**Hand-over: powered ankle for gait trials**

I visited the gait laboratory of a rehabilitation hospital. They study how below-knee amputees walk when the ankle changes its behaviour between steps, which their present feet can't do. They want a powered prosthetic ankle for a left foot, size 26, and wearers up to 80 kg. They need five a year. Volunteers are already booked, so the first unit must be on a wearer soon.

What it must do:
- In swing, lift the toes of the unloaded, shod foot by 15° within 0.3 s. Powered push-off isn't wanted.
- After heel contact, let the foot down without a slap. Then resist the shin as it rolls forward, by an amount that their software sets.
- Stop the shin and hold it at any angle against 120 N m that pushes the toes up. The range is at least 10° toes up and 25° toes down.
- Sink no more than 1° in a minute of standing.
- Sense by itself when the foot meets and leaves the floor.
- If the supply is cut, end up holding, not limp.

What it must fit:
- At most 185 mm from the floor to the top of its pyramid, with the shank upright.
- At most 1.8 kg with the foot and the connectors up to the leg tube.
- A standard four-sided prosthetic pyramid, tested to ISO 10328 for at least 100 kg, and a 30 mm leg tube.
- The laboratory's cable, which brings 24 V, 20 W on average, and CAN.
- Dry indoor use at 0 to 40 °C, next to skin and sweat.

We are a precision machine shop. At five a year we can't make moulds or casting patterns. One fitter builds and services each unit with hand tools.

---

**Two jobs, two hundred times apart**

Holding takes 120 N m. Lifting a shod foot of about 0.9 kg, centred some 60 mm ahead of the ankle, takes 0.9 × 9.81 × 0.06 = 0.5 N m. One strut ahead of the ankle has to do both.

I put the ankle axis 41 mm above the floor. The strut's upper pivot is 91 mm from it, and its lower pin is 63 mm ahead and 19 mm below. The strut runs from 103 mm at 12° toes up to 138 mm at 30° toes down. Its lever is 57 mm toes up, 53 mm standing and 36 mm fully toes down. The lock therefore loads it with 120 / 0.0534 = 2.25 kN standing and 120 / 0.0364 = 3.3 kN at the worst end.

| Way to hold | At 120 N m | Verdict |
|---|---|---|
| Motor and fast screw alone | 2250 N × 6.35 mm / 2π / 36 = 63 mN m at a motor good for 2.2 | no |
| Brake on the motor shaft | up to 3.3 kN through the screw; its upper thrust bearing, 3 × 8 mm, takes 590 N | no |
| Oil cylinder shut by a valve, screw for swing and heel strike | 3296 N / 284 mm² = 11.6 MPa | chosen |

The valve also gives the adjustable resistance.

**The screw goes inside the cylinder**

A screw beside the cylinder needs its own nut and pivots. A 16 mm nut flange with clearance would widen the 45 mm opening between the frame's cheeks to over 60 mm. Inside, the 6.35 mm screw runs through a nut in the piston into a hollow 12.7 mm rod. The rod's 9 mm bore leaves 62 mm² of wall, so it carries at most 3296 / 62 = 53 MPa. The whole actuator is 43.5 mm wide.

The bore is 19 mm. A spring-energised seal on the screw's 4 mm journal keeps lock pressure out of the gear chamber. Without it, 11.6 MPa on the wheel's circle alone would lift the cap with π × 14.1² × 11.6 = 7.2 kN. With the rest of the chamber, that would bring its four M2.5 screws close to yield.

**Swing drive**

A 12 mm, 10 W motor drives through a 16:1 head and a 20:45 gear pair, 36:1 in all. The screw has 6.35 mm lead and backdrives, so the foot can yield without a clutch.

- Force: 2.2 mN m × 36 × 0.75 × 0.75 × 2π / 6.35 mm = 44 N. I allow 17 N for the seals.
- The remaining 27 N gives 1.4 N m standing and 1.0 N m on the shortest lever, against 0.5 N m needed. Short peaks of three times the motor torque overcome inertia and oil resistance.
- Standing, 85°/s takes about 26,900 rpm at the motor, above the usual catalogue speed of such a head. The gearmotor is therefore a wearing part, and its life stays open until a bench run sets when to exchange it.

The wheel runs between two thrust bearings. Oil and drive push the screw up with an estimated 290 N, against the upper one's static rating of 590 N. A heel load pulls it down with an estimated 480 N, against the lower one's 640 N.

**A valve that the load can't turn**

A poppet on a 3 mm port would face 7.1 mm² × 11.6 MPa = 82 N. A rotary spool with two opposed ports is balanced, so a second small motor with a 64:1 head turns it 90° in 0.05 s at 1800°/s. Two fine notches open from 16° to 46° and meter the damping. Spool and sleeve are a matched pair with 0.006 mm of play, which limits creep.

**Room for the rod's oil**

The entering rod displaces 127 mm² × 34.8 mm = 4.4 ml. A free piston in a 12 mm bore takes it, with air behind. It has 0.45 ml in hand for cold oil and 1.1 ml for hot. The price is a one-way lock: toes-down, mainly the atmosphere resists, 0.1 MPa × 284 mm² × 53 mm = 1.5 N m. The brief asks for 120 N m the other way only, but after a supply cut the foot slaps down and a wearer leaning back can fall. A 5 bar check valve relieves the gear chamber if the free piston bottoms.

**Feeling the floor**

The lower pin sits in a clevis on a 17 × 3 mm steel leaf. The ankle encoder and the motor's Hall sensors together show the leaf's bend. Stops catch it after 1.25°, at about 7 N m, so the lock load goes into the foot bracket and not through the leaf in bending. Dowels take the push along the leaf, up to 3296 × sin 39.6° = 2.1 kN. Standing, the ankle gives about 0.9° before the lock is firm.

**Shank, foot and connectors**

The frame is a bridge with one cheek. The other cheek is screwed and dowelled on and carries the board, whose tip reaches the ankle axis and faces a magnet in the pin. The pyramid screws into an M36 × 1.5 socket, seats on its floor and is clamped across a slit.

Pyramid, receivers, tube, carbon keel and foot shell are bought, because certified fittings save time and the shell would need a mould. Gearmotors, screw set, bearings and seals are bought too.

| Pieces | Material | Process and what it asks |
|---|---|---|
| Frame, board cheek, foot bracket, spring clamp | 7075-T6 | milled, anodised clear or black; inside corners to suit cutters |
| Actuator body, gear cap, end cap | 7075-T6 | milled; bores open to an end |
| Piston with rod | 7075-T6 | turned, hard anodised |
| Wire plugs, fill plug and cap | 7075-T6 | turned, anodised clear or grey |
| Clevis | 42CrMo4 | milled, blackened |
| Series spring | spring steel | laser-cut flat, no bends |
| Liner, rod eye | stainless 303 | turned; liner bore ground |
| Spool, sleeve, ankle pin, rod pin | stainless 420 | turned, hardened, ground |
| Rod guide, bushes | phosphor bronze | turned |
| Pinion; wheel | 42CrMo4; brass | turned, hobbed; hob run-out |
| Magnet cup | brass | turned |
| Accumulator piston | acetal | turned |
| Control board | FR4 | four layers, routed outline; lacquered, but for its sockets |

**Leads and loss of supply**

Each motor lead is potted in a sealed plug, so oil can't creep along its cores. It loops ahead of the cheeks, through a clip on the barrel and a split grommet in the cheek, to the board. The laboratory's cable is tied to the lower receiver. If 24 V disappears, shutting the valve takes about 0.2 J. Four capacitors hold about 0.4 J, of which low tolerance and ageing, 20% each, leave 0.4 × 0.8 × 0.8 = 0.26 J. Three would leave 0.19 J.

**Building and servicing**

1. Fit motors, screw, seal, bearings, gears and valve to the body, then close the gear cap.
2. Slide in liner, piston, rod guide and free piston. Close the end cap, which is slotted to pass over the leads.
3. Fill with oil under vacuum and draw off 1.1 ml.
4. Join cheek, frame and actuator. Fit the pyramid.
5. Build leaf and clevis on the bracket. Push in both pins, then bolt on the keel.
6. Fit the board, pull on the shell, mount the tube, home the valve and zero the encoder.

A bolt and washers draw in the bushes of the ankle and the rod pin. The screw's bush is tapped down with a tube over the journal.

A motor comes out with its plug and connector as one unit.

**Against the brief**

| Target | Verdict |
|---|---|
| Hold 120 N m toes-up | to be tested; sized for 11.6 MPa and 3.3 kN at the worst angle |
| 10° up, 25° down | met: 12° and 30° |
| Sink 1° a minute | to be tested; estimate 0.6° |
| Lift 15° in 0.3 s | to be tested; 15 / 85 = 0.18 s plus starting |
| No slap | to be tested; about 8 N m needed, and the motor's braking is estimated at 12 N m standing but 8.6 N m fully toes down |
| Set resistance | to be tested on the notches |
| Sense the floor | to be tested |
| Hold when supply is cut | missed toes-down; toes-up to be tested |
| 185 mm | met: 41 + 103 + 22 = 166 mm to the top of the pyramid |
| 1.8 kg | to be weighed; estimate 1.6 kg |
| Pyramid, ISO 10328, 30 mm tube | met: pyramid tested for 125 kg |
| Wearer of 80 kg, size 26 left | size met; the complete foot is to be load-tested |
| 24 V, 20 W, CAN | to be measured; the drive gives 2.2 mN m × 2817 rad/s = 6.2 W at 85°/s, standing |
| 0 to 40 °C, dry, sweat | oil volume met: from 20 °C it changes by 23 ml × 0.0007 × 20 = 0.3 ml either way, with 0.45 and 1.1 ml in hand; swing at 0 °C and creep at 40 °C to be tested; sweat missed in part: the board is lacquered, but its plugs are uncovered, so they must stay dry |
| No moulds or patterns | met |
| Hand tools | missed in part: filling needs a vacuum pump |
| First unit soon | open: the first three changes below come before any wearer, so the laboratory must be asked whether its volunteers can wait |

Two weak spots remain. The ankle yields toes-down under the shut valve, and a long heel load that fills the free piston's bore can shift the lock by an estimated 6° toes-down. The drive gearmotor's life is unknown.

**The heel can still give way**

The model that follows lacks these changes. The first three hold up its release to a wearer.

1. The spool must also shut the rod end off from the free piston, gear chamber and motors, which should end the 6° shift too. Cylinder, seals, check valve and end cap must then be sized for the heel load, and for the 3296 N / 127 mm² = 26 MPa that can build up at both ends if oil leaks past the piston.
2. The drive gearmotor can fail in mid-step and trip the wearer, so one must be run to failure on the bench and the rest exchanged well before that.
3. The board and plugs need a sealed housing, with sealed ways for the motor leads and the laboratory's cable. It widens the shank.
4. A hand vacuum pump is to be tried for filling.

design.py (build123d, millimetres) builds the pieces and their assembly, and ends with product, the parts list, where each made piece names the folder of its shop programs. Its other words: bodies: what moves as one, the first standing still; joins: how the copies of a body hold; joints: a tree, each at 0 in the pose drawn; after: joints that move first; holds_by: the pair that keeps a setting, or hand, or load; flexible: thin and springy; stops: copies that meet at the end of a range; loops: pins that close a linkage; couples: gears, screws, belts and cables; springs: their two ends; cables: drawn only; order: each copy with the way it comes from, and how far; show: about six seconds of the product at work; flexes: a piece that bends as the hinge; part_of: the larger machine; carries: the load of its use; yearly: how many are made in a year; spec: the ratings, loads, sizes and flows of such a product; drives: what moves each axis; unit: two parts of one bought reducer or screw. Part 1 of 3:

FILE: design.py
"""Semi-powered ankle prosthesis, left foot: a hydraulic lock and damper with a lead screw drive inside its cylinder."""

import functools
import math

from build123d import *


def polar(radius, angle, about=(0, 0)):
    return (about[0] + radius * math.cos(math.radians(angle)), about[1] + radius * math.sin(math.radians(angle)))


# ---- Linkage. Toes point to -y, the big toe is on -x. Shank sizes are (y, z) from the middle of the bridge's top.
ANKLE_HEIGHT = 41
LEAN = 3  # the shank stands this far forward of upright
TOES_UP, TOES_DOWN = 12, 30
ANKLE = (20, -103)
PIVOT = (-2, -15)
ROD_PIN = (-63, 22)  # from the floor under the ankle
ACTUATOR_X = -3
PIN_D = 6
LEAD_IN = 0.4
RUNNING = 0.04  # play on a diameter, taken off the shaft
LAPPED = 0.006  # spool and sleeve are a matched pair: shut, the ankle creeps 0.01 degree a second under a standing wearer
DOWEL_ROOM = 0.6  # drilled beyond a reamer's end
BUSH_PRESS, PIN_BUSH_PRESS, EYE_PRESS, SEATED = 0.04, 0.03, 0.02, 0.008  # interference of the bushes, the eye's bearing and the small bearings


def pivot_at(lean):
    dy, dz = PIVOT[0] - ANKLE[0], PIVOT[1] - ANKLE[1]
    return polar(math.hypot(dy, dz), math.degrees(math.atan2(dz, dy)) + lean, (0, ANKLE_HEIGHT))


EYE_TO_PIN, SHORTEST, LONGEST = (math.dist(pivot_at(lean), ROD_PIN) for lean in (LEAN, TOES_UP, -TOES_DOWN))
RAKE = math.degrees(math.atan2(pivot_at(LEAN)[0] - ROD_PIN[0], pivot_at(LEAN)[1] - ROD_PIN[1]))
STROKE = math.ceil(10 * (LONGEST - SHORTEST)) / 10

# ---- Frame and board cheek
HALF_WIDTH = 30
CHEEK_X, PLAIN_CHEEK_X = -20.5, 24.5  # inner faces
SIDE_OUTLINE = [(-26, 0, 6), (-28, -77, 22), (17, -122, 12), (41, -103, 8), (35, 0, 6)]  # y, z, corner radius
BRIDGE_T, SEAM_Z, ARCH_R = 13, -14.5, 8.5
EDGE_R_BOARD, EDGE_R_PLAIN = 4, 5
RIB_W, RIB_Z, RIB_X, RIB_R = 12, -21, -17, 3.2
FLARE_X = RIB_X - 0.3
WINDOW_W, WINDOW_L, WINDOW_R, WINDOW_Y = 13.4, 27, 2.1, -3
SOCKET_D, SOCKET_PITCH, SOCKET_DEPTH, SOCKET_THREAD = 36, 1.5, 9, 6.5  # M36 x 1.5, the thread of prosthetic adapters
PINCH, PINCH_SLIT, PINCH_HEAD_ROOM = (-21.7, -6), 0.6, 7.3  # the bridge is slit in front, and a screw across the slit clamps the seated pyramid
PINCH_SEAT_X, PINCH_SCREW_L, PINCH_THREAD = -16, 25, 10.5
PIVOT_PIN_L, PIVOT_PLUG_L, PIVOT_THREAD, PULLER_THREAD = 36, 8, 10, 6
PIVOT_PIN_X = HALF_WIDTH - PIVOT_PLUG_L - PIVOT_PIN_L
CHEEK_SCREWS = [(-24.5, -8), (-24.5, 14)]
CHEEK_SCREW_SEAT, CHEEK_HEAD_ROOM, CHEEK_THREAD = 6, 7.5, 9
CHEEK_DOWELS = [(-24, 3), (-24, 31)]
CHEEK_DOWEL_D, CHEEK_DOWEL_L = 3, 10
BUSH_D, BUSH_L, BUSH_FLANGE_D, BUSH_FLANGE_T = 15, 5, 18, 1
ANKLE_PIN_D, ANKLE_PIN_BORE, ANKLE_PIN_X, ANKLE_PIN_L, ANKLE_FLAT, ANKLE_FLAT_W = 12, 8, -24.5, 54, 5.5, 5
CUP_L, CUP_FLANGE_D, CUP_FLANGE_T, MAGNET_D, MAGNET_T = 5, 10, 1, 6, 2.5
BOARD_T, BOARD_INSET, BOARD_TOP, BOARD_PLAY, BOARD_R = 1.6, 5.4, -16.5, 0.4, 3
BOARD_X, RELIEF_X = -27.8, -25.5  # the ledge under the board, and the floor of the lightening pocket behind it
RELIEF = [(-13, -29, 4), (-13, -73, 8), (6, -92, 4), (23, -92, 4), (23, -29, 4)]
BOARD_SCREWS = [(-17.5, -31), (26, -20.5), (-18, -56), (30.5, -88)]
BOARD_SCREW_L, BOARD_THREAD = 5, 4.1
TETHER_SOCKET, DRIVE_SOCKET, VALVE_SOCKET, SERVICE_SOCKET = (0, -22), (13, -45), (13, -61), (-2, -74)
RESERVE, RESERVE_PITCH, RESERVE_CANS = (15, -61), 12, 4  # capacitors on the board's back stand in a window of the cheek
TEST_PADS = [(-13, -21), (-13, -24)]
LEAD_SLOT, LEAD_SLOT_W, LEAD_SLOT_L, GROMMET_LIP = (27.5, -35), 5, 17, 0.9  # the motor leads come through here

# ---- Pyramid and pylon
BASE_H, BASE_EDGE_R, DOME_R, PYRAMID_THREAD = 6, 1.5, 25, 6
PYRAMID_Z, PYRAMID_H, PYRAMID_W, PYRAMID_D, FLANK, FLANK_ROOT_R = 12, 10, 18, 22, 14, 1.5  # standard prosthetic pyramid
# The pyramid's plain end is drawn onto the socket's floor with 100 N m and threadlocker, and is faced so that the flanks then stand square to the foot.
# That puts 17 kN on the thread, whatever its play: it takes 90 N m to undo and 140 N m to rock, before the pinch screw is counted.
PYRAMID_END_D, HOLLOW_D, HOLLOW_H = 34, 30, 7.5
TUBE_D, HEAD_D, HEAD_H, MOUTH_D, SEAT_D, HEAD_FLATS = 30, 41, 18, 34, 29, 35
DOME_Z = BASE_H - math.sqrt(DOME_R**2 - (SOCKET_D / 2) ** 2)
MOUTH_Z = DOME_Z + math.sqrt(DOME_R**2 - (SEAT_D / 2) ** 2)
ADAPTER_L, DISC_D, DISC_T, PYLON_L = 75, 38, 5.5, 48
TUBE_WALL, TUBE_L, TUBE_SPIGOT_L = 2, 10, 20  # the tube goes on to the wearer's socket
GRIP_H, GRIP_SCREW_L = 9.5, 10  # where the set screws bear on the flanks, from the mouth
TIE_Z, TIE_W, TIE_T, TETHER_X, TETHER_D = 30.5, 3.6, 1.1, -21.8, 5.5

# ---- Actuator: z runs up its axis from the joint between body and gear cap
EYE_Z, CAP_H, CEILING_Z, EAR_T, CAP_EDGE_R = 20.5, 11.5, 7, 3, 1.5
LUG_T, LUG_W, LUG_TOP, LUG_R = 12, 21, 29.5, 5
BODY_L, FLANGE_T, TOP_BOSS_L, END_BOSS_L, BOSS_END_R = 68, 3.5, 13, 14, 2
MODULE, HELIX, PINION_TEETH, WHEEL_TEETH, BACKLASH = 0.5, 25, 20, 45, 0.05
GEAR_Z, GEAR_W, WHEEL_HUB_D, WHEEL_HUB_Z = 0.7, 3, 10, 6.6
# The wheel is bonded and pinned to the screw, and runs between two thrust bearings: oil and drive push it up with 290 N at most, and a heel load pulls it down with 480 N
WHEEL_BORE_D, WHEEL_LEAD, WHEEL_BOND, WHEEL_PIN_D, WHEEL_PIN_Z, WHEEL_RECESS_D, END_PLAY = 3.5, 0.6, 0.02, 1.5, 5, 9.6, 0.1
CENTRES = MODULE * (PINION_TEETH + WHEEL_TEETH) / 2 / math.cos(math.radians(HELIX))
MOTOR_ANGLE, VALVE_ANGLE, VALVE_OFFSET = -41, 55, 20.8
AXIS, MOTOR, VALVE = (0, 0), polar(CENTRES, MOTOR_ANGLE), polar(VALVE_OFFSET, VALVE_ANGLE)
ACCUMULATOR, DUCT, DUCT_D, DUCT_PLUG_D, DUCT_PLUG_L = (19.2, 1.6), (12, 7.4), 3.8, 4, 4
CAP_SCREWS = [polar(18.1, -76.5), polar(10.7, -35, MOTOR), polar(11.6, 36, VALVE), polar(18.1, 89.5)]
END_SCREWS = [(3.7, -15.3), (20.6, -6.9), (19.7, 11.3), (1.2, 16)]
CAP_DOWELS, CAP_DOWEL_D, CAP_DOWEL_L = [(23.7, -6), (23.7, 9)], 2, 5
CAP_THREAD, END_THREAD, HEAD_ROOM_D, BOSS_R = 7.8, 8.3, 5.2, 2.8
END_EARS, END_EAR_T, END_NOTCH_D = (END_SCREWS[0], END_SCREWS[3]), 2.5, 5.5  # these two heads are sunk in notches of the end cap
# Outlines, anticlockwise: centre, radius, and the hollow radius that leads to the next lobe (0: a straight flank)
BARREL = [(AXIS, 14.3, 4), (MOTOR, 7.5, 0), (ACCUMULATOR, 7.3, 0), (VALVE, 8.3, 4)]
BARREL_END = [(AXIS, 14.3, 3), (END_SCREWS[0], 2.6, 1.6), (MOTOR, 7.5, 0), (ACCUMULATOR, 7.3, 0), (VALVE, 8.3, 1.6), (END_SCREWS[3], 2.6, 3)]
BARREL_TOP, FLANGE = ([(AXIS, main, hollow), (CAP_SCREWS[0], BOSS_R, 1.6), (MOTOR, motor, 1.6), (CAP_SCREWS[1], BOSS_R, 0), (ACCUMULATOR, 7.3, 0), (CAP_SCREWS[2], BOSS_R, 1.6), (VALVE, valve, 1.6), (CAP_SCREWS[3], BOSS_R, hollow)]
                      for main, motor, valve, hollow in ((14.3, 7.5, 8.3, 4), (16.8, 9.6, 10.5, 1.6)))
CAP_WALL = [(*FLANGE[0][:2], 2.6), (*FLANGE[2][:2], 0), FLANGE[4], (*FLANGE[6][:2], 2.6)]
CHAMBER = [(AXIS, 14.1, 4), (MOTOR, 6.9, 0), (VALVE, 7.8, 4)]
CAP_SEAL_OFFSET, CAP_SEAL_W, CAP_SEAL_DEPTH = 1.2, 1.4, 0.8
BORE_D, LINER_D, GALLERY_D, HEAD_Z, LINER_END_Z = 19, 20.7, 22.4, -5.2, -57.5
ROD_GALLERY_Z, LINER_SEAL_Z, LINER_GROOVE_D, SMALL_GROOVE_W = -52, -47, 22.2, 1.4
HEAD_GALLERY = (polar(1.8, 100), 20, -11, HEAD_Z)  # centre, diameter and height of a crescent that keeps away from the drive's bores
PORTS, PORT_D, PORT_INSET = 16, 1.6, 1.8
LINER_MOUTH_D, LINER_NECK_D, LINER_RELIEF_L, LINER_CONE_L = 19.6, 20, 2.8, 0.8  # the piston's seal and the liner's pass the ports untouched, and are led on by a cone
# A check valve relieves the gear chamber into the head end at 5 bar, if a heel load has filled the accumulator. The head end's suction, 1 bar at most, can't open it
BYPASS, BYPASS_D, BYPASS_L, BYPASS_SCREW_L, BYPASS_THREAD, BYPASS_DEPTH = polar(12, 94), 5, 6.5, 4.2, 5.5, 9
POCKET_D, MOTOR_FACE_Z, VALVE_FACE_Z, ACCUMULATOR_TOP_Z, VENT_D = 12, -8.5, -15.2, -2.5, 1.5
MOTOR_SCREW_R, MOTOR_SCREW_ROOM, MOTOR_FLOOR_T, SHAFT_HOLE_D = 4, 3.2, 1.4, 3.6
BEARING_TOP_Z, PINION_STEP_D, TOP_RELIEF_D, RELIEF_DEPTH = 0.3, 11.2, 5.6, 0.3
# A seal on the screw's journal keeps the cylinder's 8 to 12 MPa out of the gear chamber, whose oil drains into the duct.
# It goes in from the gear side, over a cone on the journal and through a lead-in of the reamed gland. A bronze bush backs it, and guides the journal
GLAND_D, GLAND_LEAD, GLAND_ANGLE, JOURNAL_CONE_Z, JOURNAL_ANGLE, SCREW_SHIM_T, SCREW_SHIM_GAP = 6, 0.3, 30, 2.1, 15, 0.2, 0.2
GLAND_TOP_Z, SCREW_BUSH_Z, SCREW_BEARING_Z, SCREW_BUSH_BORE, THRUST_WASHER_T = -3.7, -3.1, -1.5, 4.05, 1
SLEEVE_D, SLEEVE_PLAY, SLEEVE_TOP_Z, SLEEVE_END_Z, VALVE_BOSS_R, SPOOL_D = 13, 0.03, 6.9, -12.2, 7.5, 8
SPOOL_ENDS_Z = (SLEEVE_END_Z + 0.1, SLEEVE_TOP_Z - 0.1)
SLEEVE_SEALS_Z, SLEEVE_GROOVE_D, SLEEVE_GALLERY_D = (3, -4.8, -10.8), 11.4, 11
SLEEVE_GALLERIES_Z, VALVE_PORTS_Z, VALVE_PORT_D = ((1.7, -3.5), (-6.1, -9.4)), (-0.5, -7.7), 3
SPOOL_SLOT_W, SPOOL_SLOT_Z, SPOOL_NECK_D, SPOOL_DRAIN_D, SPOOL_DRAIN_L = 3, (VALVE_PORTS_Z[0], -7), 6.4, 1.5, 4.5
VALVE_TURN, NOTCH_W, NOTCH_ARC, NOTCH_ANGLE = 90, 0.4, 30, 112  # the metering notches open from 16 to 46 degrees
NOTCH_FLOOR = SPOOL_D / 2 * math.cos(math.radians(NOTCH_ARC))
STOP_PIN = polar(SPOOL_D / 2, VALVE_ANGLE + VALVE_TURN / 2, VALVE)  # keys the sleeve, and stops the spool for homing
STOP_FLAT, STOP_FLOOR_Z = SPOOL_D / 2 * math.cos(math.radians(VALVE_TURN / 2)) - CAP_DOWEL_D / 2, CEILING_Z - CAP_DOWEL_L / 2 - 0.2
VALVE_SCOOP = (polar(4.2, -90, VALVE), 10, -9.2, -6.2)  # centre, diameter and height of the way from valve to duct
ROD_SCOOP = (polar(9, 35), 10, -56, -53)  # the way from the rod end to the duct
ACCUMULATOR_SCOOP = (polar(3.8, 128, ACCUMULATOR), 10, -63.5, -60.5)  # the way from the duct to the accumulator's foot
# O-rings pass the oil ways uncut in reliefs, and a cone leads them back into the bore. Centre, bore, depth, and where a ring enters and leaves on its way in
SEAL_RELIEFS, RELIEF_CONE = [(VALVE, SLEEVE_D, 0.25, 0.5, -3.5), (VALVE, SLEEVE_D, 0.25, -6, -9.4), (ACCUMULATOR, POCKET_D, 0.3, -63.7, -60.3)], 30
SLANT_D, SLANT_ANGLE, SLANT_Z, SLANT_L = 2.5, 45, -1.6, 9.5
SLANT_TURNS = (3, -24)  # two drillings fan out from the valve
SCREW_D, SCREW_LEAD, SCREW_STARTS, SCREW_TURNS, JOURNAL_D, TIP_D, TIP_L = 6.35, 6.35, 4, 8, 4, 3, 2.3
SCREW_SHOULDER_Z = HEAD_Z - SCREW_SHIM_GAP - SCREW_SHIM_T
SHAFT_D, TANG_T, TANG_L, DRIVE_MOTOR_L, VALVE_MOTOR_L = 3, 2, 2, 43, 47
PISTON_L, ROD_D, ROD_BORE_D, ROD_BORE_L = 15, 12.7, 9, 53
PISTON_SEAL_Z, BAND_Z, BAND_GROOVE_D, BAND_W = -8.2, -12.3, 15.9, 2.5
PISTON_GROOVE_D, PISTON_GROOVE_W, GLIDE_T = 14.1, 2.2, 0.95  # ISO 7425-1 groove for a PTFE glide ring on an O-ring
NUT_FLANGE_D, NUT_FLANGE_T, NUT_L, NUT_SCREW_R, NUT_SEAT_T, NUT_THREAD = 16, 2.8, 15, 6, 1.1, 3.5
NUT_SUNK, NUT_FLATS = 0.5, 8  # the piston's rim takes the end stop, and oil passes the flats into the hollow rod
PISTON_TO_PIN = math.floor(10 * (SHORTEST - EYE_Z + HEAD_Z)) / 10
PISTON_Z = EYE_Z - EYE_TO_PIN + PISTON_TO_PIN
NECK_L, STUD_D, STUD_PITCH, STUD_L, BALL_R, EYE_W, EYE_FLAT_Z = 8, 8, 1, 9.5, 7.5, 11, 7
GUIDE_STOP_Z, GUIDE_NOSE_D, GUIDE_SPIGOT_D, GUIDE_END_Z = HEAD_Z - PISTON_L - STROKE - 0.1, 17, 20, -72
ROD_SEAL_Z, GUIDE_SEAL_Z, ROD_GROOVE_D, GUIDE_GROOVE_D, GROOVE_W = -59.5, -63, 15.3, 20.1, 2
END_CAP_T, END_BOSS_H, END_BOSS_D, END_EDGE_R, WIPER_W, ROD_HOLE_D = 4.5, 2.2, 23, 1, 1.8, 13
PLUG_T, PLUG_NECK_D, PLUG_HOLE_D, PLUG_BORE_D, PLUG_GROOVE_D, PLUG_TIP, CLIP_D, CLIP_T = 4, 6, 6.1, 3.3, 10.4, 1.8, 5, 0.7
LEAD_D, LEAD_WAY_W, POT_D, POT_DEPTH = 3, 3.2, 7, 3
LEAD_CLIP_ANGLE, LEAD_CLIP_Z, LEAD_CLIP_L, LEAD_CLIP_T, LEAD_CLIP_SPREAD = 118, -42, 10, 0.8, 9  # on the barrel's back
FILL_NECK_L, FILL_BORE_D, FILL_CAP_D, FILL_CAP_L, FILL_CAP_Z, FILL_THREAD = 7.5, 2.5, 15, 8.5, -END_CAP_T - 3.5, 4.8
FILL_DEPTH, FILL_SLOT_W, FILL_SLOT_Z, FILL_NUT_T = 6.5, 1.6, 4.3, 3
# The accumulator's free piston: its lower face when the rod is fully out, and its stop. Filled at 20 C, it has 1.1 ml in hand for oil up to 90 C and 0.45 ml down to -9 C
FLOAT_L, FLOAT_NOSE, FLOAT_Z, FLOAT_STOP_Z = 7, 0.8, -58, -62
FLOAT_RATIO = (ROD_D / POCKET_D) ** 2

# ---- Foot: y from the ankle axis, z from the floor
KEEL_Z, KEEL_T = 3.5, 5
KEEL_TIP_T, KEEL_TAPERS_Y = 2.5, (-95, 10)  # the underside rises from here to the toe and the heel, over thicker pads of the shell
KEEL_OUTLINE = [(-20, 32, 14), (-23, -5, 40), (-20, -60, 60), (-30, -135, 40), (-25, -176, 14), (24, -171, 18), (32, -130, 40), (25, -60, 60), (25.5, -5, 40), (20, 32, 14)]
KEEL_BOLTS, KEEL_BOLT_L, KEEL_SINK_D = [(x, y) for y in (0, -14) for x in (-15.6, 18.4)], 12, 8.96  # far behind the edge that the toes bend the keel over
BRACKET_Z = KEEL_Z + KEEL_T
BRACKET_X = (CHEEK_X + BUSH_FLANGE_T + 0.1, PLAIN_CHEEK_X - BUSH_FLANGE_T - 0.1)
UPRIGHTS_X, RAILS_X = (-12, 13.4), (-14.6, 8.6)  # inner faces
HUB_R, FLOOR_Z, WELL_Y, BRACKET_ENDS_Y, UPRIGHT_FOOT_Y, BRACKET_R, KEEL_THREAD = 9.5, 11.3, -72, (-89, 16), -20, 4.2, 8.5
RUN_OUT_L, RUN_OUT_R = 6, 40  # the sole's front end curves away from the keel
LEAF_Z, LEAF_T, LEAF_W, LEAF_ENDS_Y, LEAF_ROOT_Y, FLEX_Y, LEAF_R = 16.3, 3, 17, (-54, 16), -8, -23, 2.5
CLAMP_SCREWS_Y, CLAMP_SCREW_L, CLEVIS_SCREWS_Y, CLEVIS_SCREW_X = (-3, 11), 20, -50, 4.5
ROOT_DOWEL_Y, CLEVIS_DOWEL_Y, LEAF_DOWEL_D, LEAF_DOWEL_L = 4, -46.5, 4, 6  # dowels take the rod's push along the leaf, up to 2.1 kN
CLAMP_T, CLAMP_TIP_T, CLAMP_TIP_Y, CLAMP_HEAD_Y, CLAMP_GAP, CLEVIS_GAP = 9.5, 4, -46, -36, 0.5, 1
CLAMP_HEAD_W = 19.5  # over the clevis's lips, and clear of the valve motor's lead with the toes fully up
CLEVIS_W, CLEVIS_EAR_R, CLEVIS_FORK_W, CLEVIS_FORK_Y, CLEVIS_TAIL_Y, CLEVIS_R = 22, 6, 11.4, 8.5, 21, 2.1  # its y from the rod pin
FLEX_UP, FLEX_DOWN = (math.degrees(gap / (FLEX_Y - y)) for gap, y in ((CLAMP_GAP, CLAMP_TIP_Y), (CLEVIS_GAP, ROD_PIN[0] - CLEVIS_EAR_R)))
PIN_BUSH_D, PIN_BUSH_L, ROD_PIN_FLAT, ROD_PIN_FLAT_W = 8, 5.3, 2.6, 4

# ---- Foot shell. Rows: y, x from and to, z from and to, height of the widest line, x of the crest, fullness above and below, and more of it under the outer edge
SHELL = [(44, -7, 5, 9, 20, 14, -1, 2, 2, 0), (42, -15, 13, 4, 31, 14, -1, 2.1, 2.2, 0), (37, -23, 21, 1.5, 46, 15, -1, 2.2, 2.7, 0.1), (29, -29, 27, 0.5, 60, 16, -1, 2.3, 3.1, 0.2),
         (17, -33, 32, 0, 72, 19, -1, 2.5, 3.2, 0.4), (0, -36, 35, 0, 80, 23, -1, 2.8, 3.4, 0.6), (-25, -36, 36, 0, 80, 26, 0, 3.2, 3.4, 0.7), (-55, -35, 37, 0, 75, 27, 0, 3.4, 3.3, 0.8),
         (-80, -36, 37, 0, 66, 24, -3, 3.2, 3.4, 0.8), (-100, -38, 38, 0, 60, 20, -9, 2.8, 3.6, 0.7), (-120, -41, 41, 0, 51, 18, -14, 2.5, 3.7, 0.4), (-140, -43, 47, 0.3, 43, 17, -18, 2.3, 3.8, 0),
         (-160, -41, 47, 1, 36, 16, -17, 2.3, 4, 0), (-178, -37, 42, 1.7, 31, 15, -15, 2.2, 4.4, 0), (-192, -31, 36, 5.5, 25, 13, -13, 2.1, 4, 0), (-201, -24, 24, 7.5, 17, 12, -8, 2.1, 3, 0)]
CAVITY = [(40, -6, 4, 11, 19, 14, -1, 2, 2), (38, -13, 11, 7.5, 28, 15, -1, 2.1, 2.2), (34, -20, 18, 6.5, 42, 16, -1, 2.2, 2.6), (27, -26, 24, 6.5, 56, 17, -1, 2.3, 3.4),
          (16, -30, 29, 6.5, 68, 20, -1, 2.5, 4.1), (0, -33, 32, 6.5, 76, 24, -1, 2.8, 3.8), (-25, -33, 33, 6.5, 76, 27, 0, 3.2, 3.3), (-55, -32, 34, 6.5, 71, 27, 0, 3.4, 3.2),
          (-80, -33, 34, 6.5, 62, 24, -3, 3.2, 3.4), (-100, -34, 34, 6.5, 55, 20, -9, 2.8, 3.8), (-120, -37, 37, 6.5, 45, 18, -14, 2.5, 4), (-140, -38, 41, 6.5, 37, 16, -17, 2.3, 4),
          (-160, -36, 38, 6.5, 30, 14, -16, 2.4, 4), (-175, -32, 30, 6.5, 23, 13, -12, 2.6, 4), (-183, -24, 20, 7.5, 17, 12, -6, 2.4, 3)]
# Toes. Rows: y, x from and to, z from and to; then the depth of the round tip, and the nail's y, width and length
TOES = [([(-115, -36, -2, 5, 44), (-143, -42.3, 0, 3, 41), (-165, -41.5, -1, 3.5, 36), (-184, -38.5, -1, 5, 32.5), (-198, -34, 1, 6.5, 29.5)], 15, (-200, 21, 17)),
        ([(-150, -7, 12, 8, 31), (-175, -5, 16, 7, 32), (-190, -3, 17, 6.5, 28.5), (-201, -2, 18, 6.5, 24.5)], 10, (-203, 10, 8)),
        ([(-135, 5, 24, 8, 32), (-167, 10, 28, 7, 30.5), (-184, 13, 30.5, 6, 26.5), (-197, 14, 32, 6.5, 22.5)], 9, (-199, 9, 7)),
        ([(-125, 15, 32, 8, 31), (-156, 22, 39, 6, 28.5), (-175, 25, 42, 5, 24.5), (-188, 27, 43, 6, 20.5)], 9, (-190, 8, 7)),
        ([(-120, 23, 38, 7, 24), (-146, 32, 48, 4.5, 23), (-161, 36, 51, 4, 20.5), (-172, 38, 52, 5, 17.5)], 9, (-174, 7, 6))]
NAIL_DEPTH = 0.5
RIM = [(50, 42), (36, 39), (22, 29), (5, 26.5), (-20, 29), (-43, 35), (-63, 43), (-84, 51), (-104, 57), (-120, 60)]  # y, z
SLIT = [(-15, -85), (-13, -109), (-8, -140), (-3, -177), (7, -175), (19, -182), (15, -150), (13, -125), (11, -102), (14, -85)]  # x, y
SLIT_Z, KEEL_PLAY = 17, 0.3
TOE_LIP, TOE_LIP_RISE, HEEL_LIP, LIP_T = 14, 15, 4, 8  # how far the shell reaches over the keel's ends, and the angle at which the toe's pocket opens

PITCH = {1.6: 0.35, 2: 0.4, 2.5: 0.45, 3: 0.5, 4: 0.7, 5: 0.8, 6: 1, 8: 1.25}
CLEARANCE = {1.6: 1.8, 2: 2.2, 2.5: 2.7, 3: 3.4, 4: 4.5, 5: 5.5}
BEARINGS = {"top": (3, 7, 3, 4.3), "screw": (4, 9, 4, 8.8), "thrust": (3, 8, 3.5, 7.8), "pinion": (6, 12, 4, 8.2), "eye": (6, 16, 12, 9)}  # bore, outside, width, inner ring or shaft washer
WHEEL_SEAT_Z = SCREW_BEARING_Z + BEARINGS["screw"][2]
UP, DOWN, RIGHT, LEFT, BACK, AHEAD = (0, 0, 1), (0, 0, -1), (1, 0, 0), (-1, 0, 0), (0, 1, 0), (0, -1, 0)
ON_FLOOR = (Align.CENTER, Align.CENTER, Align.MIN)


# ---------------------------------------------------------------- sketches and features
def rounded(corners):
    """A face through corners (u, v, radius)."""
    face = Face(Wire.make_polygon([c[:2] for c in corners]))
    for u, v, radius in corners:
        if radius:
            face = face.fillet_2d(radius, [face.vertices().sort_by_distance((u, v, 0))[0]])
    return face if face.normal_at().Z > 0 else -face


def lobed(lobes, grow=0.0):
    """The face round a ring of lobes, grown by an even margin."""
    links = []
    for (a, ra, hollow), (b, rb, _) in zip(lobes, lobes[1:] + lobes[:1]):
        gap, heading = math.dist(a, b), math.degrees(math.atan2(b[1] - a[1], b[0] - a[0]))
        if hollow:
            leave = heading - math.degrees(math.acos((gap**2 + (ra + hollow) ** 2 - (rb + hollow) ** 2) / (2 * gap * (ra + hollow))))
            centre = polar(ra + hollow, leave, a)
            arrive = math.degrees(math.atan2(centre[1] - b[1], centre[0] - b[0]))
            middle = polar(hollow - grow, leave + 180 - (leave - arrive) % 360 / 2, centre)
            edge = Edge.make_three_point_arc(polar(ra + grow, leave, a), middle, polar(rb + grow, arrive, b))
        else:
            leave = arrive = heading - math.degrees(math.acos((ra - rb) / gap))
            edge = Edge.make_line(polar(ra + grow, leave, a), polar(rb + grow, arrive, b))
        links.append((leave, arrive, edge))
    edges = []
    for (centre, radius, _), (_, start, _), (end, _, edge) in zip(lobes, links[-1:] + links, links):
        edges += [Edge.make_three_point_arc(*(polar(radius + grow, start + (end - start) % 360 * k / 2, centre) for k in range(3))), edge]
    return Face(Wire(edges))


def slab(face, start, end, plane=Plane.XY, mode=Mode.ADD):
    """Extrudes a face between two distances along a plane's normal."""
    extrude(plane.offset(start) * face, end - start, dir=plane.z_dir, mode=mode)


def turned(profile, plane=Plane.XY, mode=Mode.ADD):
    """Revolves (radius, height) corners about a plane's normal."""
    revolve(plane * Face(Wire.make_polygon([(r, 0, z) for r, z in profile])), Axis(plane.origin, plane.z_dir), mode=mode)


def hole(at, way, d, depth, lead=0.0, point=False):
    """A hole from at along way, with a lead-in chamfer, and a flat bottom or a drill's point."""
    mouth = [(0, 0), (d / 2 + lead, 0), (d / 2, lead)] if lead else [(0, 0), (d / 2, 0)]
    turned([*mouth, (d / 2, depth), (0, depth + point * d / 2 * math.tan(math.radians(20)))], Plane(at, z_dir=way), Mode.SUBTRACT)


def tapped(at, way, d, depth, blind=True):
    """A thread at its major diameter; a blind one is drilled three pitches deeper."""
    hole(at, way, d, depth)
    if blind:
        hole(at, way, d - PITCH[d], depth + 3 * PITCH[d], point=True)


def reamed(at, way, d, depth, lead=0.0):
    hole(at, way, d, depth, lead)
    hole(at, way, d - 0.2, depth + DOWEL_ROOM, point=True)


def seat(bearing):
    return BEARINGS[bearing][1] - (EYE_PRESS if bearing == "eye" else SEATED)


def groove(radius, root, z, width):
    """The corners of a groove round z, on a profile that rises."""
    return [(radius, z - width / 2), (root, z - width / 2), (root, z + width / 2), (radius, z + width / 2)]


def ring(bore, outside, z0, z1, lead=0.0):
    a, b = bore / 2, outside / 2
    return [(a, z0), (b - lead, z0), (b, z0 + lead), (b, z1 - lead), (b - lead, z1), (a, z1)] if lead else [(a, z0), (b, z0), (b, z1), (a, z1)]


def across(centre, radius, angle):
    return [polar(radius, angle + turn, centre) for turn in (0, 180)]


def pitch_radius(teeth):
    return MODULE * teeth / 2 / math.cos(math.radians(HELIX))


def helical_teeth(teeth, hand):
    """Involute teeth from GEAR_Z up; at their foot a gap lies on +x."""
    pitch = pitch_radius(teeth)
    pressure = math.atan(math.tan(math.radians(20)) / math.cos(math.radians(HELIX)))
    base, root, tip = pitch * math.cos(pressure), pitch - 1.25 * MODULE, pitch + MODULE
    roll = lambda r: math.tan(a := math.acos(min(base / r, 1))) - a
    half = lambda r: math.degrees(math.pi / 2 / teeth - BACKLASH / 2 / pitch + roll(pitch) - roll(r))
    radii, edges = (max(root, base), pitch, tip), []
    for k in range(teeth):
        mid = (k + 0.5) * 360 / teeth
        rise, fall = ([polar(r, mid + side * half(r)) for r in radii] for side in (-1, 1))
        feet = [polar(root, mid + turn) for turn in (-half(root), half(root), 360 / teeth - half(root))]
        edges += [Edge.make_three_point_arc(*rise), Edge.make_line(rise[2], fall[2]), Edge.make_three_point_arc(*fall[::-1]), Edge.make_line(feet[1], feet[2])]
        if base > root:
            edges += [Edge.make_line(feet[0], rise[0]), Edge.make_line(fall[0], feet[1])]
    twist = hand * math.degrees(GEAR_W * math.tan(math.radians(HELIX)) / pitch)
    return Solid.extrude_linear_with_rotation(Pos(0, 0, GEAR_Z) * Face(Wire(edges)), (0, 0, GEAR_Z), (0, 0, GEAR_W), twist)


def foot_section(y, x0, x1, z0, z1, mid, crest, above, below, outer=0):
    """A smooth closed section across the foot."""
    points = []
    for k in range(24):
        c, s = math.cos(k * math.pi / 12), math.sin(k * math.pi / 12)
        power, centre, height = (above, crest, z1 - mid) if s > 1e-9 else (below + outer * (c > 0), (x0 + x1) / 2, z0 - mid)
        reach = (abs(c) ** power + abs(s) ** power) ** (-1 / power)
        points.append(Vector(centre + (x1 - centre if c > 0 else centre - x0) * c * reach, y, mid + height * abs(s) * reach))
    return Wire([Edge.make_spline(points, periodic=True, parameters=list(range(25)))])


def flowing(rows, count):
    """A solid lofted through even steps on curves that pass through the rows and never overshoot them."""
    steps = [math.hypot(b[0] - a[0], max(abs(v - u) for u, v in zip(a[1:5], b[1:5]))) for a, b in zip(rows, rows[1:])]
    rates = [[(v - u) / h for u, v in zip(a, b)] for a, b, h in zip(rows, rows[1:], steps)]
    slopes = [rates[0], *([2 * p * q / (p + q) if p * q > 0 else 0 for p, q in zip(a, b)] for a, b in zip(rates, rates[1:])), rates[-1]]
    sections = []
    for i in range(count):
        s, k = i * sum(steps) / (count - 1), 0
        while k < len(steps) - 1 and s > steps[k]:
            s, k = s - steps[k], k + 1
        t, h = s / steps[k], steps[k]
        sections.append(foot_section(*((1 + 2 * t) * (1 - t) ** 2 * a + t * (1 - t) ** 2 * h * p + t * t * (3 - 2 * t) * b + t * t * (t - 1) * h * q
                                       for a, b, p, q in zip(rows[k], rows[k + 1], slopes[k], slopes[k + 1]))))
    return Solid.make_loft(sections)


def toe(rows, tip, sunk=0.0):
    y, x0, x1, z0, z1 = rows[-1]
    x, z = (x0 + x1) / 2, z0 + 0.45 * (z1 - z0)
    end = [(y - tip * math.sqrt(1 - f * f), x + (x0 - x) * f, x + (x1 - x) * f, z + (z0 - z) * f, z + (z1 - z) * f) for f in (0.9, 0.7, 0.45, 0.2, 0.05)]
    return flowing([(r[0], r[1], r[2], r[3] - sunk, r[4] - sunk, r[3] + 0.45 * (r[4] - r[3]) - sunk, (r[1] + r[2]) / 2, 2.2, 3.2) for r in rows + end], 24)


def board_outline(grow=0.0, top=BOARD_TOP):
    """The board's outline in (y, z), which follows the cheek's."""
    inset = Face(rounded(SIDE_OUTLINE).outer_wire().offset_2d(grow - BOARD_INSET))
    face = inset.split(Plane((0, top + grow, 0), z_dir=AHEAD)).faces()[0]
    return face.fillet_2d(BOARD_R + max(grow, 0), face.vertices().group_by(Axis.Y)[-1])


def arch():
    """The opening between the cheeks, in (x, z)."""
    return rounded([(CHEEK_X, -BRIDGE_T, ARCH_R), (PLAIN_CHEEK_X, -BRIDGE_T, ARCH_R), (PLAIN_CHEEK_X, -130, 0), (CHEEK_X, -130, 0)])


@functools.cache
def shank_skin():
    """Frame and board cheek as one outer body."""
    with BuildPart() as skin:
        slab(rounded(SIDE_OUTLINE), -HALF_WIDTH, HALF_WIDTH, Plane.YZ)
        fillet(skin.faces().sort_by(Axis.X)[0].edges(), EDGE_R_BOARD)
        fillet(skin.faces().sort_by(Axis.X)[-1].edges(), EDGE_R_PLAIN)
        slab(arch(), -50, 50, Plane.XZ, Mode.SUBTRACT)
    return skin.part


# ---------------------------------------------------------------- shank
def make_frame():
    with BuildPart() as frame:
        add(shank_skin())
        slab(rounded([(-40, SEAM_Z, 0), (0, SEAM_Z, 0), (0, -130, 0), (-40, -130, 0)]), -50, 50, Plane.XZ, Mode.SUBTRACT)
        rib = [(RIB_X, -BRIDGE_T + 1, 0), (RIB_X, RIB_Z, 0), (PLAIN_CHEEK_X, RIB_Z, RIB_R), (PLAIN_CHEEK_X, RIB_Z - 5, 0), (PLAIN_CHEEK_X + 1, RIB_Z - 5, 0), (PLAIN_CHEEK_X + 1, -BRIDGE_T + 1, 0)]
        slab(rounded(rib), -PIVOT[0] - RIB_W / 2, -PIVOT[0] + RIB_W / 2, Plane.XZ)
        hole((0, 0, 0), DOWN, SOCKET_D, SOCKET_THREAD)
        hole((0, 0, 0), DOWN, SOCKET_D - SOCKET_PITCH, SOCKET_DEPTH)
        with BuildSketch():
            with Locations((ACTUATOR_X, WINDOW_Y)):
                RectangleRounded(WINDOW_W, WINDOW_L, WINDOW_R)
        extrude(amount=RIB_Z, mode=Mode.SUBTRACT)
        with Locations((0, PINCH[0], SEAM_Z)):
            Box(PINCH_SLIT, WINDOW_L / 2, -SEAM_Z, align=ON_FLOOR, mode=Mode.SUBTRACT)
        hole((-HALF_WIDTH, *PINCH), RIGHT, PINCH_HEAD_ROOM, HALF_WIDTH + PINCH_SEAT_X)
        hole((-HALF_WIDTH, *PINCH), RIGHT, CLEARANCE[4], HALF_WIDTH, point=True)
        tapped((0, *PINCH), RIGHT, 4, PINCH_THREAD)
        reamed((HALF_WIDTH, *PIVOT), LEFT, PIN_D, HALF_WIDTH - PIVOT_PIN_X)
        tapped((HALF_WIDTH, *PIVOT), LEFT, 8, PIVOT_THREAD)
        hole((PLAIN_CHEEK_X, *ANKLE), RIGHT, BUSH_D, HALF_WIDTH - PLAIN_CHEEK_X, LEAD_IN)
        for x, y in CHEEK_SCREWS:
            hole((x, y, 0), DOWN, CHEEK_HEAD_ROOM, CHEEK_SCREW_SEAT)
            hole((x, y, 0), DOWN, CLEARANCE[4], -SEAM_Z)
        for x, y in CHEEK_DOWELS:
            reamed((x, y, SEAM_Z), UP, CHEEK_DOWEL_D, CHEEK_DOWEL_L / 2 + 0.5, 0.3)
    return frame.part


def lead_slot(grow=0.0, open_to=0):
    (y, z), w, h, r = LEAD_SLOT, LEAD_SLOT_W / 2 + grow, LEAD_SLOT_L / 2 + grow, 2.1 + grow
    return rounded([(y - w, z - h, r), (y + w + open_to, z - h, r), (y + w + open_to, z + h, r), (y - w, z + h, r)])


def reserve_window():
    (y, z), w, h = RESERVE, RESERVE_PITCH / 2, RESERVE_CANS * RESERVE_PITCH / 2
    return rounded([(y - w, z - h, WINDOW_R), (y + w, z - h, WINDOW_R), (y + w, z + h, WINDOW_R), (y - w, z + h, WINDOW_R)])


def make_board_cheek():
    with BuildPart() as cheek:
        add(shank_skin())
        slab(rounded([(-40, SEAM_Z, 0), (FLARE_X, SEAM_Z, 0), (FLARE_X, -130, 0), (-40, -130, 0)]), -50, 50, Plane.XZ, Mode.INTERSECT)
        slab(board_outline(BOARD_PLAY), -HALF_WIDTH, BOARD_X, Plane.YZ, Mode.SUBTRACT)
        slab(rounded(RELIEF), BOARD_X, RELIEF_X, Plane.YZ, Mode.SUBTRACT)
        for opening in (lead_slot(), reserve_window()):
            slab(opening, BOARD_X, 0, Plane.YZ, Mode.SUBTRACT)
        hole((CHEEK_X, *ANKLE), LEFT, BUSH_D, CHEEK_X - BOARD_X, LEAD_IN)
        for x, y in CHEEK_SCREWS:
            tapped((x, y, SEAM_Z), DOWN, 4, CHEEK_THREAD)
        for x, y in CHEEK_DOWELS:
            reamed((x, y, SEAM_Z), DOWN, CHEEK_DOWEL_D, CHEEK_DOWEL_L / 2, 0.3)
        for y, z in BOARD_SCREWS:
            tapped((BOARD_X, y, z), RIGHT, 2, BOARD_THREAD)
    return cheek.part


def on_board(place):
    """From (y, z) on the shank to (x, y) on the board, whose origin is on the ankle axis."""
    return (ANKLE[0] - place[0], place[1] - ANKLE[1])


def make_control_board():
    with BuildPart() as board:
        slab(Pos(ANKLE[0], -ANKLE[1]) * board_outline().cut(lead_slot(GROMMET_LIP + 0.2, 10)).faces()[0].mirror(Plane.YZ), 0, BOARD_T)
        with Locations(*((*on_board(p), BOARD_T) for p in BOARD_SCREWS)):
            Hole(CLEARANCE[2] / 2)
    return board.part


def make_ankle_bush():
    a, b, c = ANKLE_PIN_D / 2, (BUSH_D + BUSH_PRESS) / 2, BUSH_FLANGE_D / 2
    with BuildPart() as bush:
        turned([(a + 0.3, -BUSH_FLANGE_T), (c, -BUSH_FLANGE_T), (c, 0), (b, 0), (b, BUSH_L - 0.3), (b - 0.3, BUSH_L), (a + 0.3, BUSH_L), (a, BUSH_L - 0.3), (a, 0.3 - BUSH_FLANGE_T)])
    return bush.part


def ankle_flats():
    """Where the set screws in the bracket's uprights bear on the pin, as x."""
    return [(outer + inner) / 2 for outer, inner in zip(BRACKET_X, UPRIGHTS_X)]


def make_ankle_pin():
    with BuildPart() as pin:
        turned(ring(ANKLE_PIN_BORE, ANKLE_PIN_D - RUNNING, 0, ANKLE_PIN_L, 0.5))
        with Locations(*((0, ANKLE_FLAT + 1, x - ANKLE_PIN_X) for x in ankle_flats())):
            Box(ANKLE_PIN_D, 2, ANKLE_FLAT_W, mode=Mode.SUBTRACT)
    return pin.part


def make_magnet_cup():
    r = ANKLE_PIN_BORE / 2 - 0.05
    with BuildPart() as cup:
        turned([(0, -CUP_FLANGE_T), (CUP_FLANGE_D / 2, -CUP_FLANGE_T), (CUP_FLANGE_D / 2, 0), (r, 0), (r, CUP_L - LEAD_IN), (r - LEAD_IN, CUP_L), (0, CUP_L)])
        hole((0, 0, -CUP_FLANGE_T), UP, MAGNET_D + 0.1, MAGNET_T)
    return cup.part


# ---------------------------------------------------------------- actuator
def slant_drillings():
    """Where each way from the valve to the head end leaves the sleeve's bore, and its direction."""
    run, fall = math.sin(math.radians(SLANT_ANGLE)), math.cos(math.radians(SLANT_ANGLE))
    return [(Vector(*polar(-SLEEVE_D / 2, VALVE_ANGLE + turn, VALVE), SLANT_Z), Vector(*polar(-run, VALVE_ANGLE + turn), -fall)) for turn in SLANT_TURNS]


def motor_screws(centre):
    return across(centre, MOTOR_SCREW_R, (MOTOR_ANGLE if centre == MOTOR else VALVE_ANGLE) + 90)


@functools.cache
def body_skin():
    with BuildPart() as skin:
        slab(lobed(BARREL_TOP), -TOP_BOSS_L, -FLANGE_T)
        slab(lobed(BARREL_END), -BODY_L, END_BOSS_L - BODY_L)
        fillet([edge for face in skin.faces().filter_by(Plane.XY).sort_by(Axis.Z)[1:3] for edge in face.edges()], BOSS_END_R)
        slab(lobed(BARREL), END_BOSS_L - BODY_L - BOSS_END_R, BOSS_END_R - TOP_BOSS_L)
        slab(lobed(FLANGE), -FLANGE_T, 0)
        with Locations(VALVE):
            Cylinder(VALVE_BOSS_R, SLEEVE_TOP_Z, align=ON_FLOOR)
    return skin.part


def seal_track():
    """The O-ring groove round the gear chamber."""
    return lobed(CHAMBER, CAP_SEAL_OFFSET + CAP_SEAL_W / 2).cut(lobed(CHAMBER, CAP_SEAL_OFFSET - CAP_SEAL_W / 2)).faces()[0]


def make_actuator_body():
    end = -BODY_L
    with BuildPart() as body:
        add(body_skin())
        # cylinder, with a gallery at each ring of ports and the liner's seal between them
        hole((0, 0, end), UP, LINER_D, HEAD_Z - end)
        hole((0, 0, end), UP, GALLERY_D, ROD_GALLERY_Z - end, LEAD_IN)
        hole((0, 0, LINER_SEAL_Z - SMALL_GROOVE_W / 2), UP, LINER_GROOVE_D, SMALL_GROOVE_W)
        # one seat for the screw's bush and bearing, and the seal's gland under it
        hole((0, 0, 0), DOWN, seat("screw"), -SCREW_BUSH_Z, 0.3)
        turned([(0, HEAD_Z), (GLAND_D / 2, HEAD_Z), (GLAND_D / 2, SCREW_BUSH_Z - GLAND_LEAD / math.tan(math.radians(GLAND_ANGLE))), (GLAND_D / 2 + GLAND_LEAD, SCREW_BUSH_Z), (0, SCREW_BUSH_Z)], mode=Mode.SUBTRACT)
        # drive
        hole((*MOTOR, 0), DOWN, seat("pinion"), BEARINGS["pinion"][2] - BEARING_TOP_Z, 0.3)
        hole((*MOTOR, 0), DOWN, PINION_STEP_D, -MOTOR_FACE_Z - MOTOR_FLOOR_T)
        # valve
        hole((*VALVE, SLEEVE_TOP_Z), DOWN, SLEEVE_D, SLEEVE_TOP_Z - SLEEVE_END_Z, LEAD_IN)
        for p in motor_screws(VALVE):
            hole((*p, SLEEVE_END_Z), DOWN, MOTOR_SCREW_ROOM, SLEEVE_END_Z - VALVE_FACE_Z - MOTOR_FLOOR_T)
        for centre, face in ((MOTOR, MOTOR_FACE_Z), (VALVE, VALVE_FACE_Z), (ACCUMULATOR, ACCUMULATOR_TOP_Z)):
            hole((*centre, end), UP, POCKET_D, face - end - DOWEL_ROOM, LEAD_IN)
            hole((*centre, end), UP, POCKET_D - 0.2, face - end)
        for centre, face in ((MOTOR, MOTOR_FACE_Z), (VALVE, VALVE_FACE_Z)):
            hole((*centre, face), UP, SHAFT_HOLE_D, 4)
            for p in motor_screws(centre):
                hole((*p, face), UP, CLEARANCE[1.6], 2)
        # oil ways
        hole((ACCUMULATOR[0] + 5, ACCUMULATOR[1], ACCUMULATOR_TOP_Z - 1), RIGHT, VENT_D, 3)
        hole((*DUCT, 0), DOWN, DUCT_D, BODY_L)
        hole((*DUCT, end), UP, DUCT_PLUG_D, DUCT_PLUG_L)
        for centre, d, low, high in (HEAD_GALLERY, VALVE_SCOOP, ROD_SCOOP, ACCUMULATOR_SCOOP):
            hole((*centre, low), UP, d, high - low)
        for centre, bore, depth, enter, leave in SEAL_RELIEFS:
            tip = leave + math.copysign(depth / math.tan(math.radians(RELIEF_CONE)), leave - enter)
            turned([(0, enter), (bore / 2 + depth, enter), (bore / 2 + depth, leave), (bore / 2, tip), (0, tip)], Plane((*centre, 0), z_dir=UP), Mode.SUBTRACT)
        tapped((*BYPASS, 0), DOWN, BYPASS_D, BYPASS_THREAD, blind=False)
        hole((*BYPASS, 0), DOWN, BYPASS_D - PITCH[BYPASS_D], BYPASS_DEPTH, point=True)
        for mouth, way in slant_drillings():
            hole(mouth - way * 3, way, SLANT_D, SLANT_L + 3, point=True)
        for p in CAP_SCREWS:
            tapped((*p, 0), DOWN, 2.5, CAP_THREAD)
        for p in END_SCREWS:
            tapped((*p, end), UP, 2.5, END_THREAD)
        for p in CAP_DOWELS:
            reamed((*p, 0), DOWN, CAP_DOWEL_D, CAP_DOWEL_L / 2)
    return body.part


def make_gear_cap():
    with BuildPart() as cap:
        slab(lobed(CAP_WALL), 0, CAP_H)
        fillet(cap.edges().group_by(Axis.Z)[-1], CAP_EDGE_R)
        slab(lobed(FLANGE), 0, EAR_T)
        for p in CAP_SCREWS:
            hole((*p, EAR_T), UP, HEAD_ROOM_D, CAP_H)
            hole((*p, 0), UP, CLEARANCE[2.5], EAR_T)
        slab(rounded([(-LUG_W / 2, CAP_H, 0), (LUG_W / 2, CAP_H, 0), (LUG_W / 2, LUG_TOP, LUG_R), (-LUG_W / 2, LUG_TOP, LUG_R)]), -LUG_T / 2, LUG_T / 2, Plane.YZ)
        for side in (-1, 1):
            hole((side * LUG_T / 2, 0, EYE_Z), (-side, 0, 0), seat("eye"), LUG_T / 2, 0.3)
        slab(lobed(CHAMBER), 0, CEILING_Z, mode=Mode.SUBTRACT)
        slab(seal_track(), 0, CAP_SEAL_DEPTH, mode=Mode.SUBTRACT)
        for centre, kind in ((AXIS, "thrust"), (MOTOR, "top")):
            hole((*centre, CEILING_Z), UP, seat(kind), BEARINGS[kind][2], 0.3)
        hole((*MOTOR, CEILING_Z), UP, TOP_RELIEF_D, BEARINGS["top"][2] + RELIEF_DEPTH)
        for p in CAP_DOWELS:
            reamed((*p, 0), UP, CAP_DOWEL_D, CAP_DOWEL_L / 2 + 0.5)
        reamed((*STOP_PIN, CEILING_Z), UP, CAP_DOWEL_D, CAP_DOWEL_L / 2)
    return cap.part


def lead_ways():
    """From each wire plug out to the end cap's rim: the cap comes off sideways over the leads."""
    return [(centre, polar(POCKET_D, angle, centre)) for centre, angle in ((MOTOR, MOTOR_ANGLE), (VALVE, VALVE_ANGLE))]


def make_end_cap():
    """z runs up to 0 at the body's end in the actuator."""
    with BuildPart() as cap:
        slab(lobed(BARREL_END), -END_CAP_T, 0)
        fillet(cap.edges().group_by(Axis.Z)[0], END_EDGE_R)
        turned([(0, -END_CAP_T), (END_BOSS_D / 2, -END_CAP_T), (END_BOSS_D / 2 - END_BOSS_H, -END_CAP_T - END_BOSS_H), (0, -END_CAP_T - END_BOSS_H)])
        recess = -BODY_L - GUIDE_END_Z
        hole((0, 0, 0), DOWN, GUIDE_SPIGOT_D, recess, LEAD_IN)
        hole((0, 0, 0), DOWN, ROD_GROOVE_D, recess + WIPER_W)
        hole((0, 0, 0), DOWN, ROD_HOLE_D, END_CAP_T + END_BOSS_H)
        for p in (MOTOR, VALVE, ACCUMULATOR):
            hole((*p, 0), DOWN, PLUG_HOLE_D, END_CAP_T, 0.3)
        for p in END_SCREWS:
            hole((*p, 0), DOWN, CLEARANCE[2.5], END_CAP_T)
        for p in END_EARS:
            hole((*p, -END_EAR_T), DOWN, END_NOTCH_D, END_CAP_T)
        with BuildSketch():
            for start, end in lead_ways():
                SlotArc(Edge.make_line(start, end), LEAD_WAY_W)
        extrude(amount=-END_CAP_T, mode=Mode.SUBTRACT)
    return cap.part


def liner_ports():
    return (HEAD_Z - PORT_INSET, LINER_END_Z + PORT_INSET)

def make_liner():
    bore, mouth, neck, outside, cone = BORE_D / 2, LINER_MOUTH_D / 2, LINER_NECK_D / 2, (LINER_D - RUNNING) / 2, LINER_RELIEF_L + LINER_CONE_L
    with BuildPart() as liner:
        turned([(mouth, LINER_END_Z), (outside, LINER_END_Z), (outside, HEAD_Z - cone), (neck, HEAD_Z - LINER_RELIEF_L), (neck, HEAD_Z),
                (bore, HEAD_Z), (bore, LINER_END_Z + cone), (mouth, LINER_END_Z + LINER_RELIEF_L)])
        for z in liner_ports():
            with Locations((0, 0, z)), PolarLocations(0, PORTS // 2, angular_range=180):
                Cylinder(PORT_D / 2, LINER_D + 2, rotation=(0, 90, 0), mode=Mode.SUBTRACT)
    return liner.part


def piston_profile():
    r, rod, end = BORE_D / 2 - RUNNING, (ROD_D - RUNNING) / 2, NECK_L - PISTON_TO_PIN
    seals = groove(r, BAND_GROOVE_D / 2, BAND_Z, BAND_W + 0.1) + groove(r, PISTON_GROOVE_D / 2, PISTON_SEAL_Z, PISTON_GROOVE_W)
    return [(0, end), (rod - LEAD_IN, end), (rod, end + LEAD_IN), (rod, -PISTON_L), (r, -PISTON_L), *seals, (r, -LEAD_IN), (r - LEAD_IN, 0), (0, 0)]


def make_piston():
    end = NECK_L - PISTON_TO_PIN
    with BuildPart() as piston:
        turned(piston_profile())
        hole((0, 0, 0), DOWN, NUT_FLANGE_D, NUT_SUNK + NUT_FLANGE_T)
        hole((0, 0, 0), DOWN, ROD_BORE_D, ROD_BORE_L, point=True)
        hole((0, 0, end), UP, STUD_D, STUD_L + 1.5)
        hole((0, 0, end), UP, STUD_D - STUD_PITCH, STUD_L + 3.5)
        for p in across(AXIS, NUT_SCREW_R, 0):
            tapped((*p, -NUT_SUNK - NUT_FLANGE_T), DOWN, 1.6, NUT_THREAD)
    return piston.part


def guide_profile():
    r, spigot, nose = (GALLERY_D - RUNNING) / 2, (GUIDE_SPIGOT_D - RUNNING) / 2, GUIDE_NOSE_D / 2
    return [(spigot - LEAD_IN, GUIDE_END_Z), (spigot, GUIDE_END_Z + LEAD_IN), (spigot, -BODY_L), (r, -BODY_L), *groove(r, GUIDE_GROOVE_D / 2, GUIDE_SEAL_Z, GROOVE_W),
            (r, LINER_END_Z - LEAD_IN), (r - LEAD_IN, LINER_END_Z), (nose, LINER_END_Z), (nose, GUIDE_STOP_Z)]


def make_rod_guide():
    with BuildPart() as guide:
        turned([(0, GUIDE_END_Z), *guide_profile(), (0, GUIDE_STOP_Z)])
        hole((0, 0, GUIDE_STOP_Z), DOWN, ROD_D, GUIDE_STOP_Z - GUIDE_END_Z, LEAD_IN)
        hole((0, 0, ROD_SEAL_Z - GROOVE_W / 2), UP, ROD_GROOVE_D, GROOVE_W)
    return guide.part


def make_rod_eye():
    neck, stud, top = (ROD_D - RUNNING) / 2, STUD_D / 2, NECK_L + STUD_L
    with BuildPart() as eye:
        turned([(0, 0), (neck, 0), (neck, NECK_L), *groove(stud, stud - 0.8, NECK_L + 0.75, 1.5)[1:], (stud, top - 0.7), (stud - 0.7, top), (0, top)])
        Sphere(BALL_R)
        with Locations(*((side * (EYE_W / 2 + 2), 0, EYE_FLAT_Z - 10) for side in (-1, 1))):
            Box(4, 20, 20, mode=Mode.SUBTRACT)
        for side in (-1, 1):
            hole((side * EYE_W / 2, 0, 0), (-side, 0, 0), PIN_D, EYE_W / 2, 0.3)
        hole((0, 0, 0), AHEAD, 3, BALL_R + 1)
    return eye.part


def make_screw_bush():
    """Its spigot fills the gland's lead-in behind the seal."""
    bore, spigot, r = SCREW_BUSH_BORE / 2, (GLAND_D - RUNNING) / 2, (seat("screw") + PIN_BUSH_PRESS) / 2
    with BuildPart() as bush:
        turned([(bore, GLAND_TOP_Z), (spigot, GLAND_TOP_Z), (spigot, SCREW_BUSH_Z), (r - 0.2, SCREW_BUSH_Z), (r, SCREW_BUSH_Z + 0.2), (r, SCREW_BEARING_Z), (bore, SCREW_BEARING_Z)])
    return bush.part


def wheel_profile(blank):
    """The wheel with a recess for the lower thrust bearing, and a collar for the upper one; blank is the radius under the teeth."""
    recess, hub, collar, top = WHEEL_RECESS_D / 2, WHEEL_HUB_D / 2, BEARINGS["thrust"][3] / 2, CEILING_Z - END_PLAY
    return [(0, WHEEL_SEAT_Z), (recess, WHEEL_SEAT_Z), (recess, GEAR_Z), (blank, GEAR_Z), (blank, GEAR_Z + GEAR_W), (hub, GEAR_Z + GEAR_W), (hub, WHEEL_HUB_Z), (collar, WHEEL_HUB_Z), (collar, top), (0, top)]


def make_wheel():
    with BuildPart() as wheel:
        add(helical_teeth(WHEEL_TEETH, 1))
        turned(wheel_profile(WHEEL_HUB_D / 2 + 1))
        hole((0, 0, WHEEL_SEAT_Z), DOWN, WHEEL_RECESS_D, GEAR_W)
        hole((0, 0, WHEEL_SEAT_Z), UP, WHEEL_BORE_D, CEILING_Z, WHEEL_LEAD)
        hole((-WHEEL_HUB_D / 2, 0, WHEEL_PIN_Z), RIGHT, WHEEL_PIN_D, WHEEL_HUB_D)
    return wheel.part


def pinion_profile(blank):
    """The pinion with its two journals; blank is the radius under the teeth."""
    hub, tip, foot, top = BEARINGS["pinion"][0] / 2, TIP_D / 2, BEARING_TOP_Z - BEARINGS["pinion"][2], CEILING_Z + BEARINGS["top"][2]
    return [(0, foot), (hub - 0.3, foot), (hub, foot + 0.3), (hub, BEARING_TOP_Z), (hub + 0.9, BEARING_TOP_Z), (hub + 0.9, GEAR_Z), (blank, GEAR_Z), (blank, GEAR_Z + GEAR_W),
            (tip + 0.6, GEAR_Z + GEAR_W), (tip + 0.6, CEILING_Z - 0.05), (tip, CEILING_Z - 0.05), (tip, top - 0.3), (tip - 0.3, top), (0, top)]


def make_pinion():
    with BuildPart() as pinion:
        add(helical_teeth(PINION_TEETH, -1))
        turned(pinion_profile(BEARINGS["pinion"][3] / 2))
        with Locations((0, 0, BEARING_TOP_Z - BEARINGS["pinion"][2])):
            Box(10, TANG_T, TANG_L + 0.3, align=ON_FLOOR, mode=Mode.SUBTRACT)
    return pinion.part


def sleeve_grooves():
    """Middle, width and root diameter of the three seal grooves and the two galleries."""
    return sorted([(z, SMALL_GROOVE_W, SLEEVE_GROOVE_D) for z in SLEEVE_SEALS_Z] + [((a + b) / 2, a - b, SLEEVE_GALLERY_D) for a, b in SLEEVE_GALLERIES_Z])


def sleeve_profile(stock=0.0):
    """stock: what is ground off its lands."""
    r = (SLEEVE_D - SLEEVE_PLAY) / 2 + stock
    return [(SPOOL_D / 2, SLEEVE_END_Z), (r - 0.3 - stock, SLEEVE_END_Z), (r, SLEEVE_END_Z + 0.3 + stock), *(c for z, width, d in sleeve_grooves() for c in groove(r, d / 2, z, width)), (r, SLEEVE_TOP_Z), (SPOOL_D / 2, SLEEVE_TOP_Z)]


def make_valve_sleeve():
    with BuildPart() as sleeve:
        turned(sleeve_profile())
        for z in VALVE_PORTS_Z:
            hole((-SLEEVE_D, 0, z), RIGHT, VALVE_PORT_D, 2 * SLEEVE_D)
        with Locations((0, 0, STOP_FLOOR_Z)), PolarLocations(SLEEVE_D / 2, 1, VALVE_TURN / 2):
            Box(SPOOL_D, CAP_DOWEL_D + 0.1, CAP_DOWEL_L, align=ON_FLOOR, mode=Mode.SUBTRACT)
    return sleeve.part


def spool_profile():
    r, (foot, top) = (SPOOL_D - LAPPED) / 2, SPOOL_ENDS_Z
    return [(0, foot), (r - 0.3, foot), (r, foot + 0.3), *groove(r, SPOOL_NECK_D / 2, VALVE_PORTS_Z[1], VALVE_PORT_D), (r, top - 0.3), (r - 0.3, top), (0, top)]
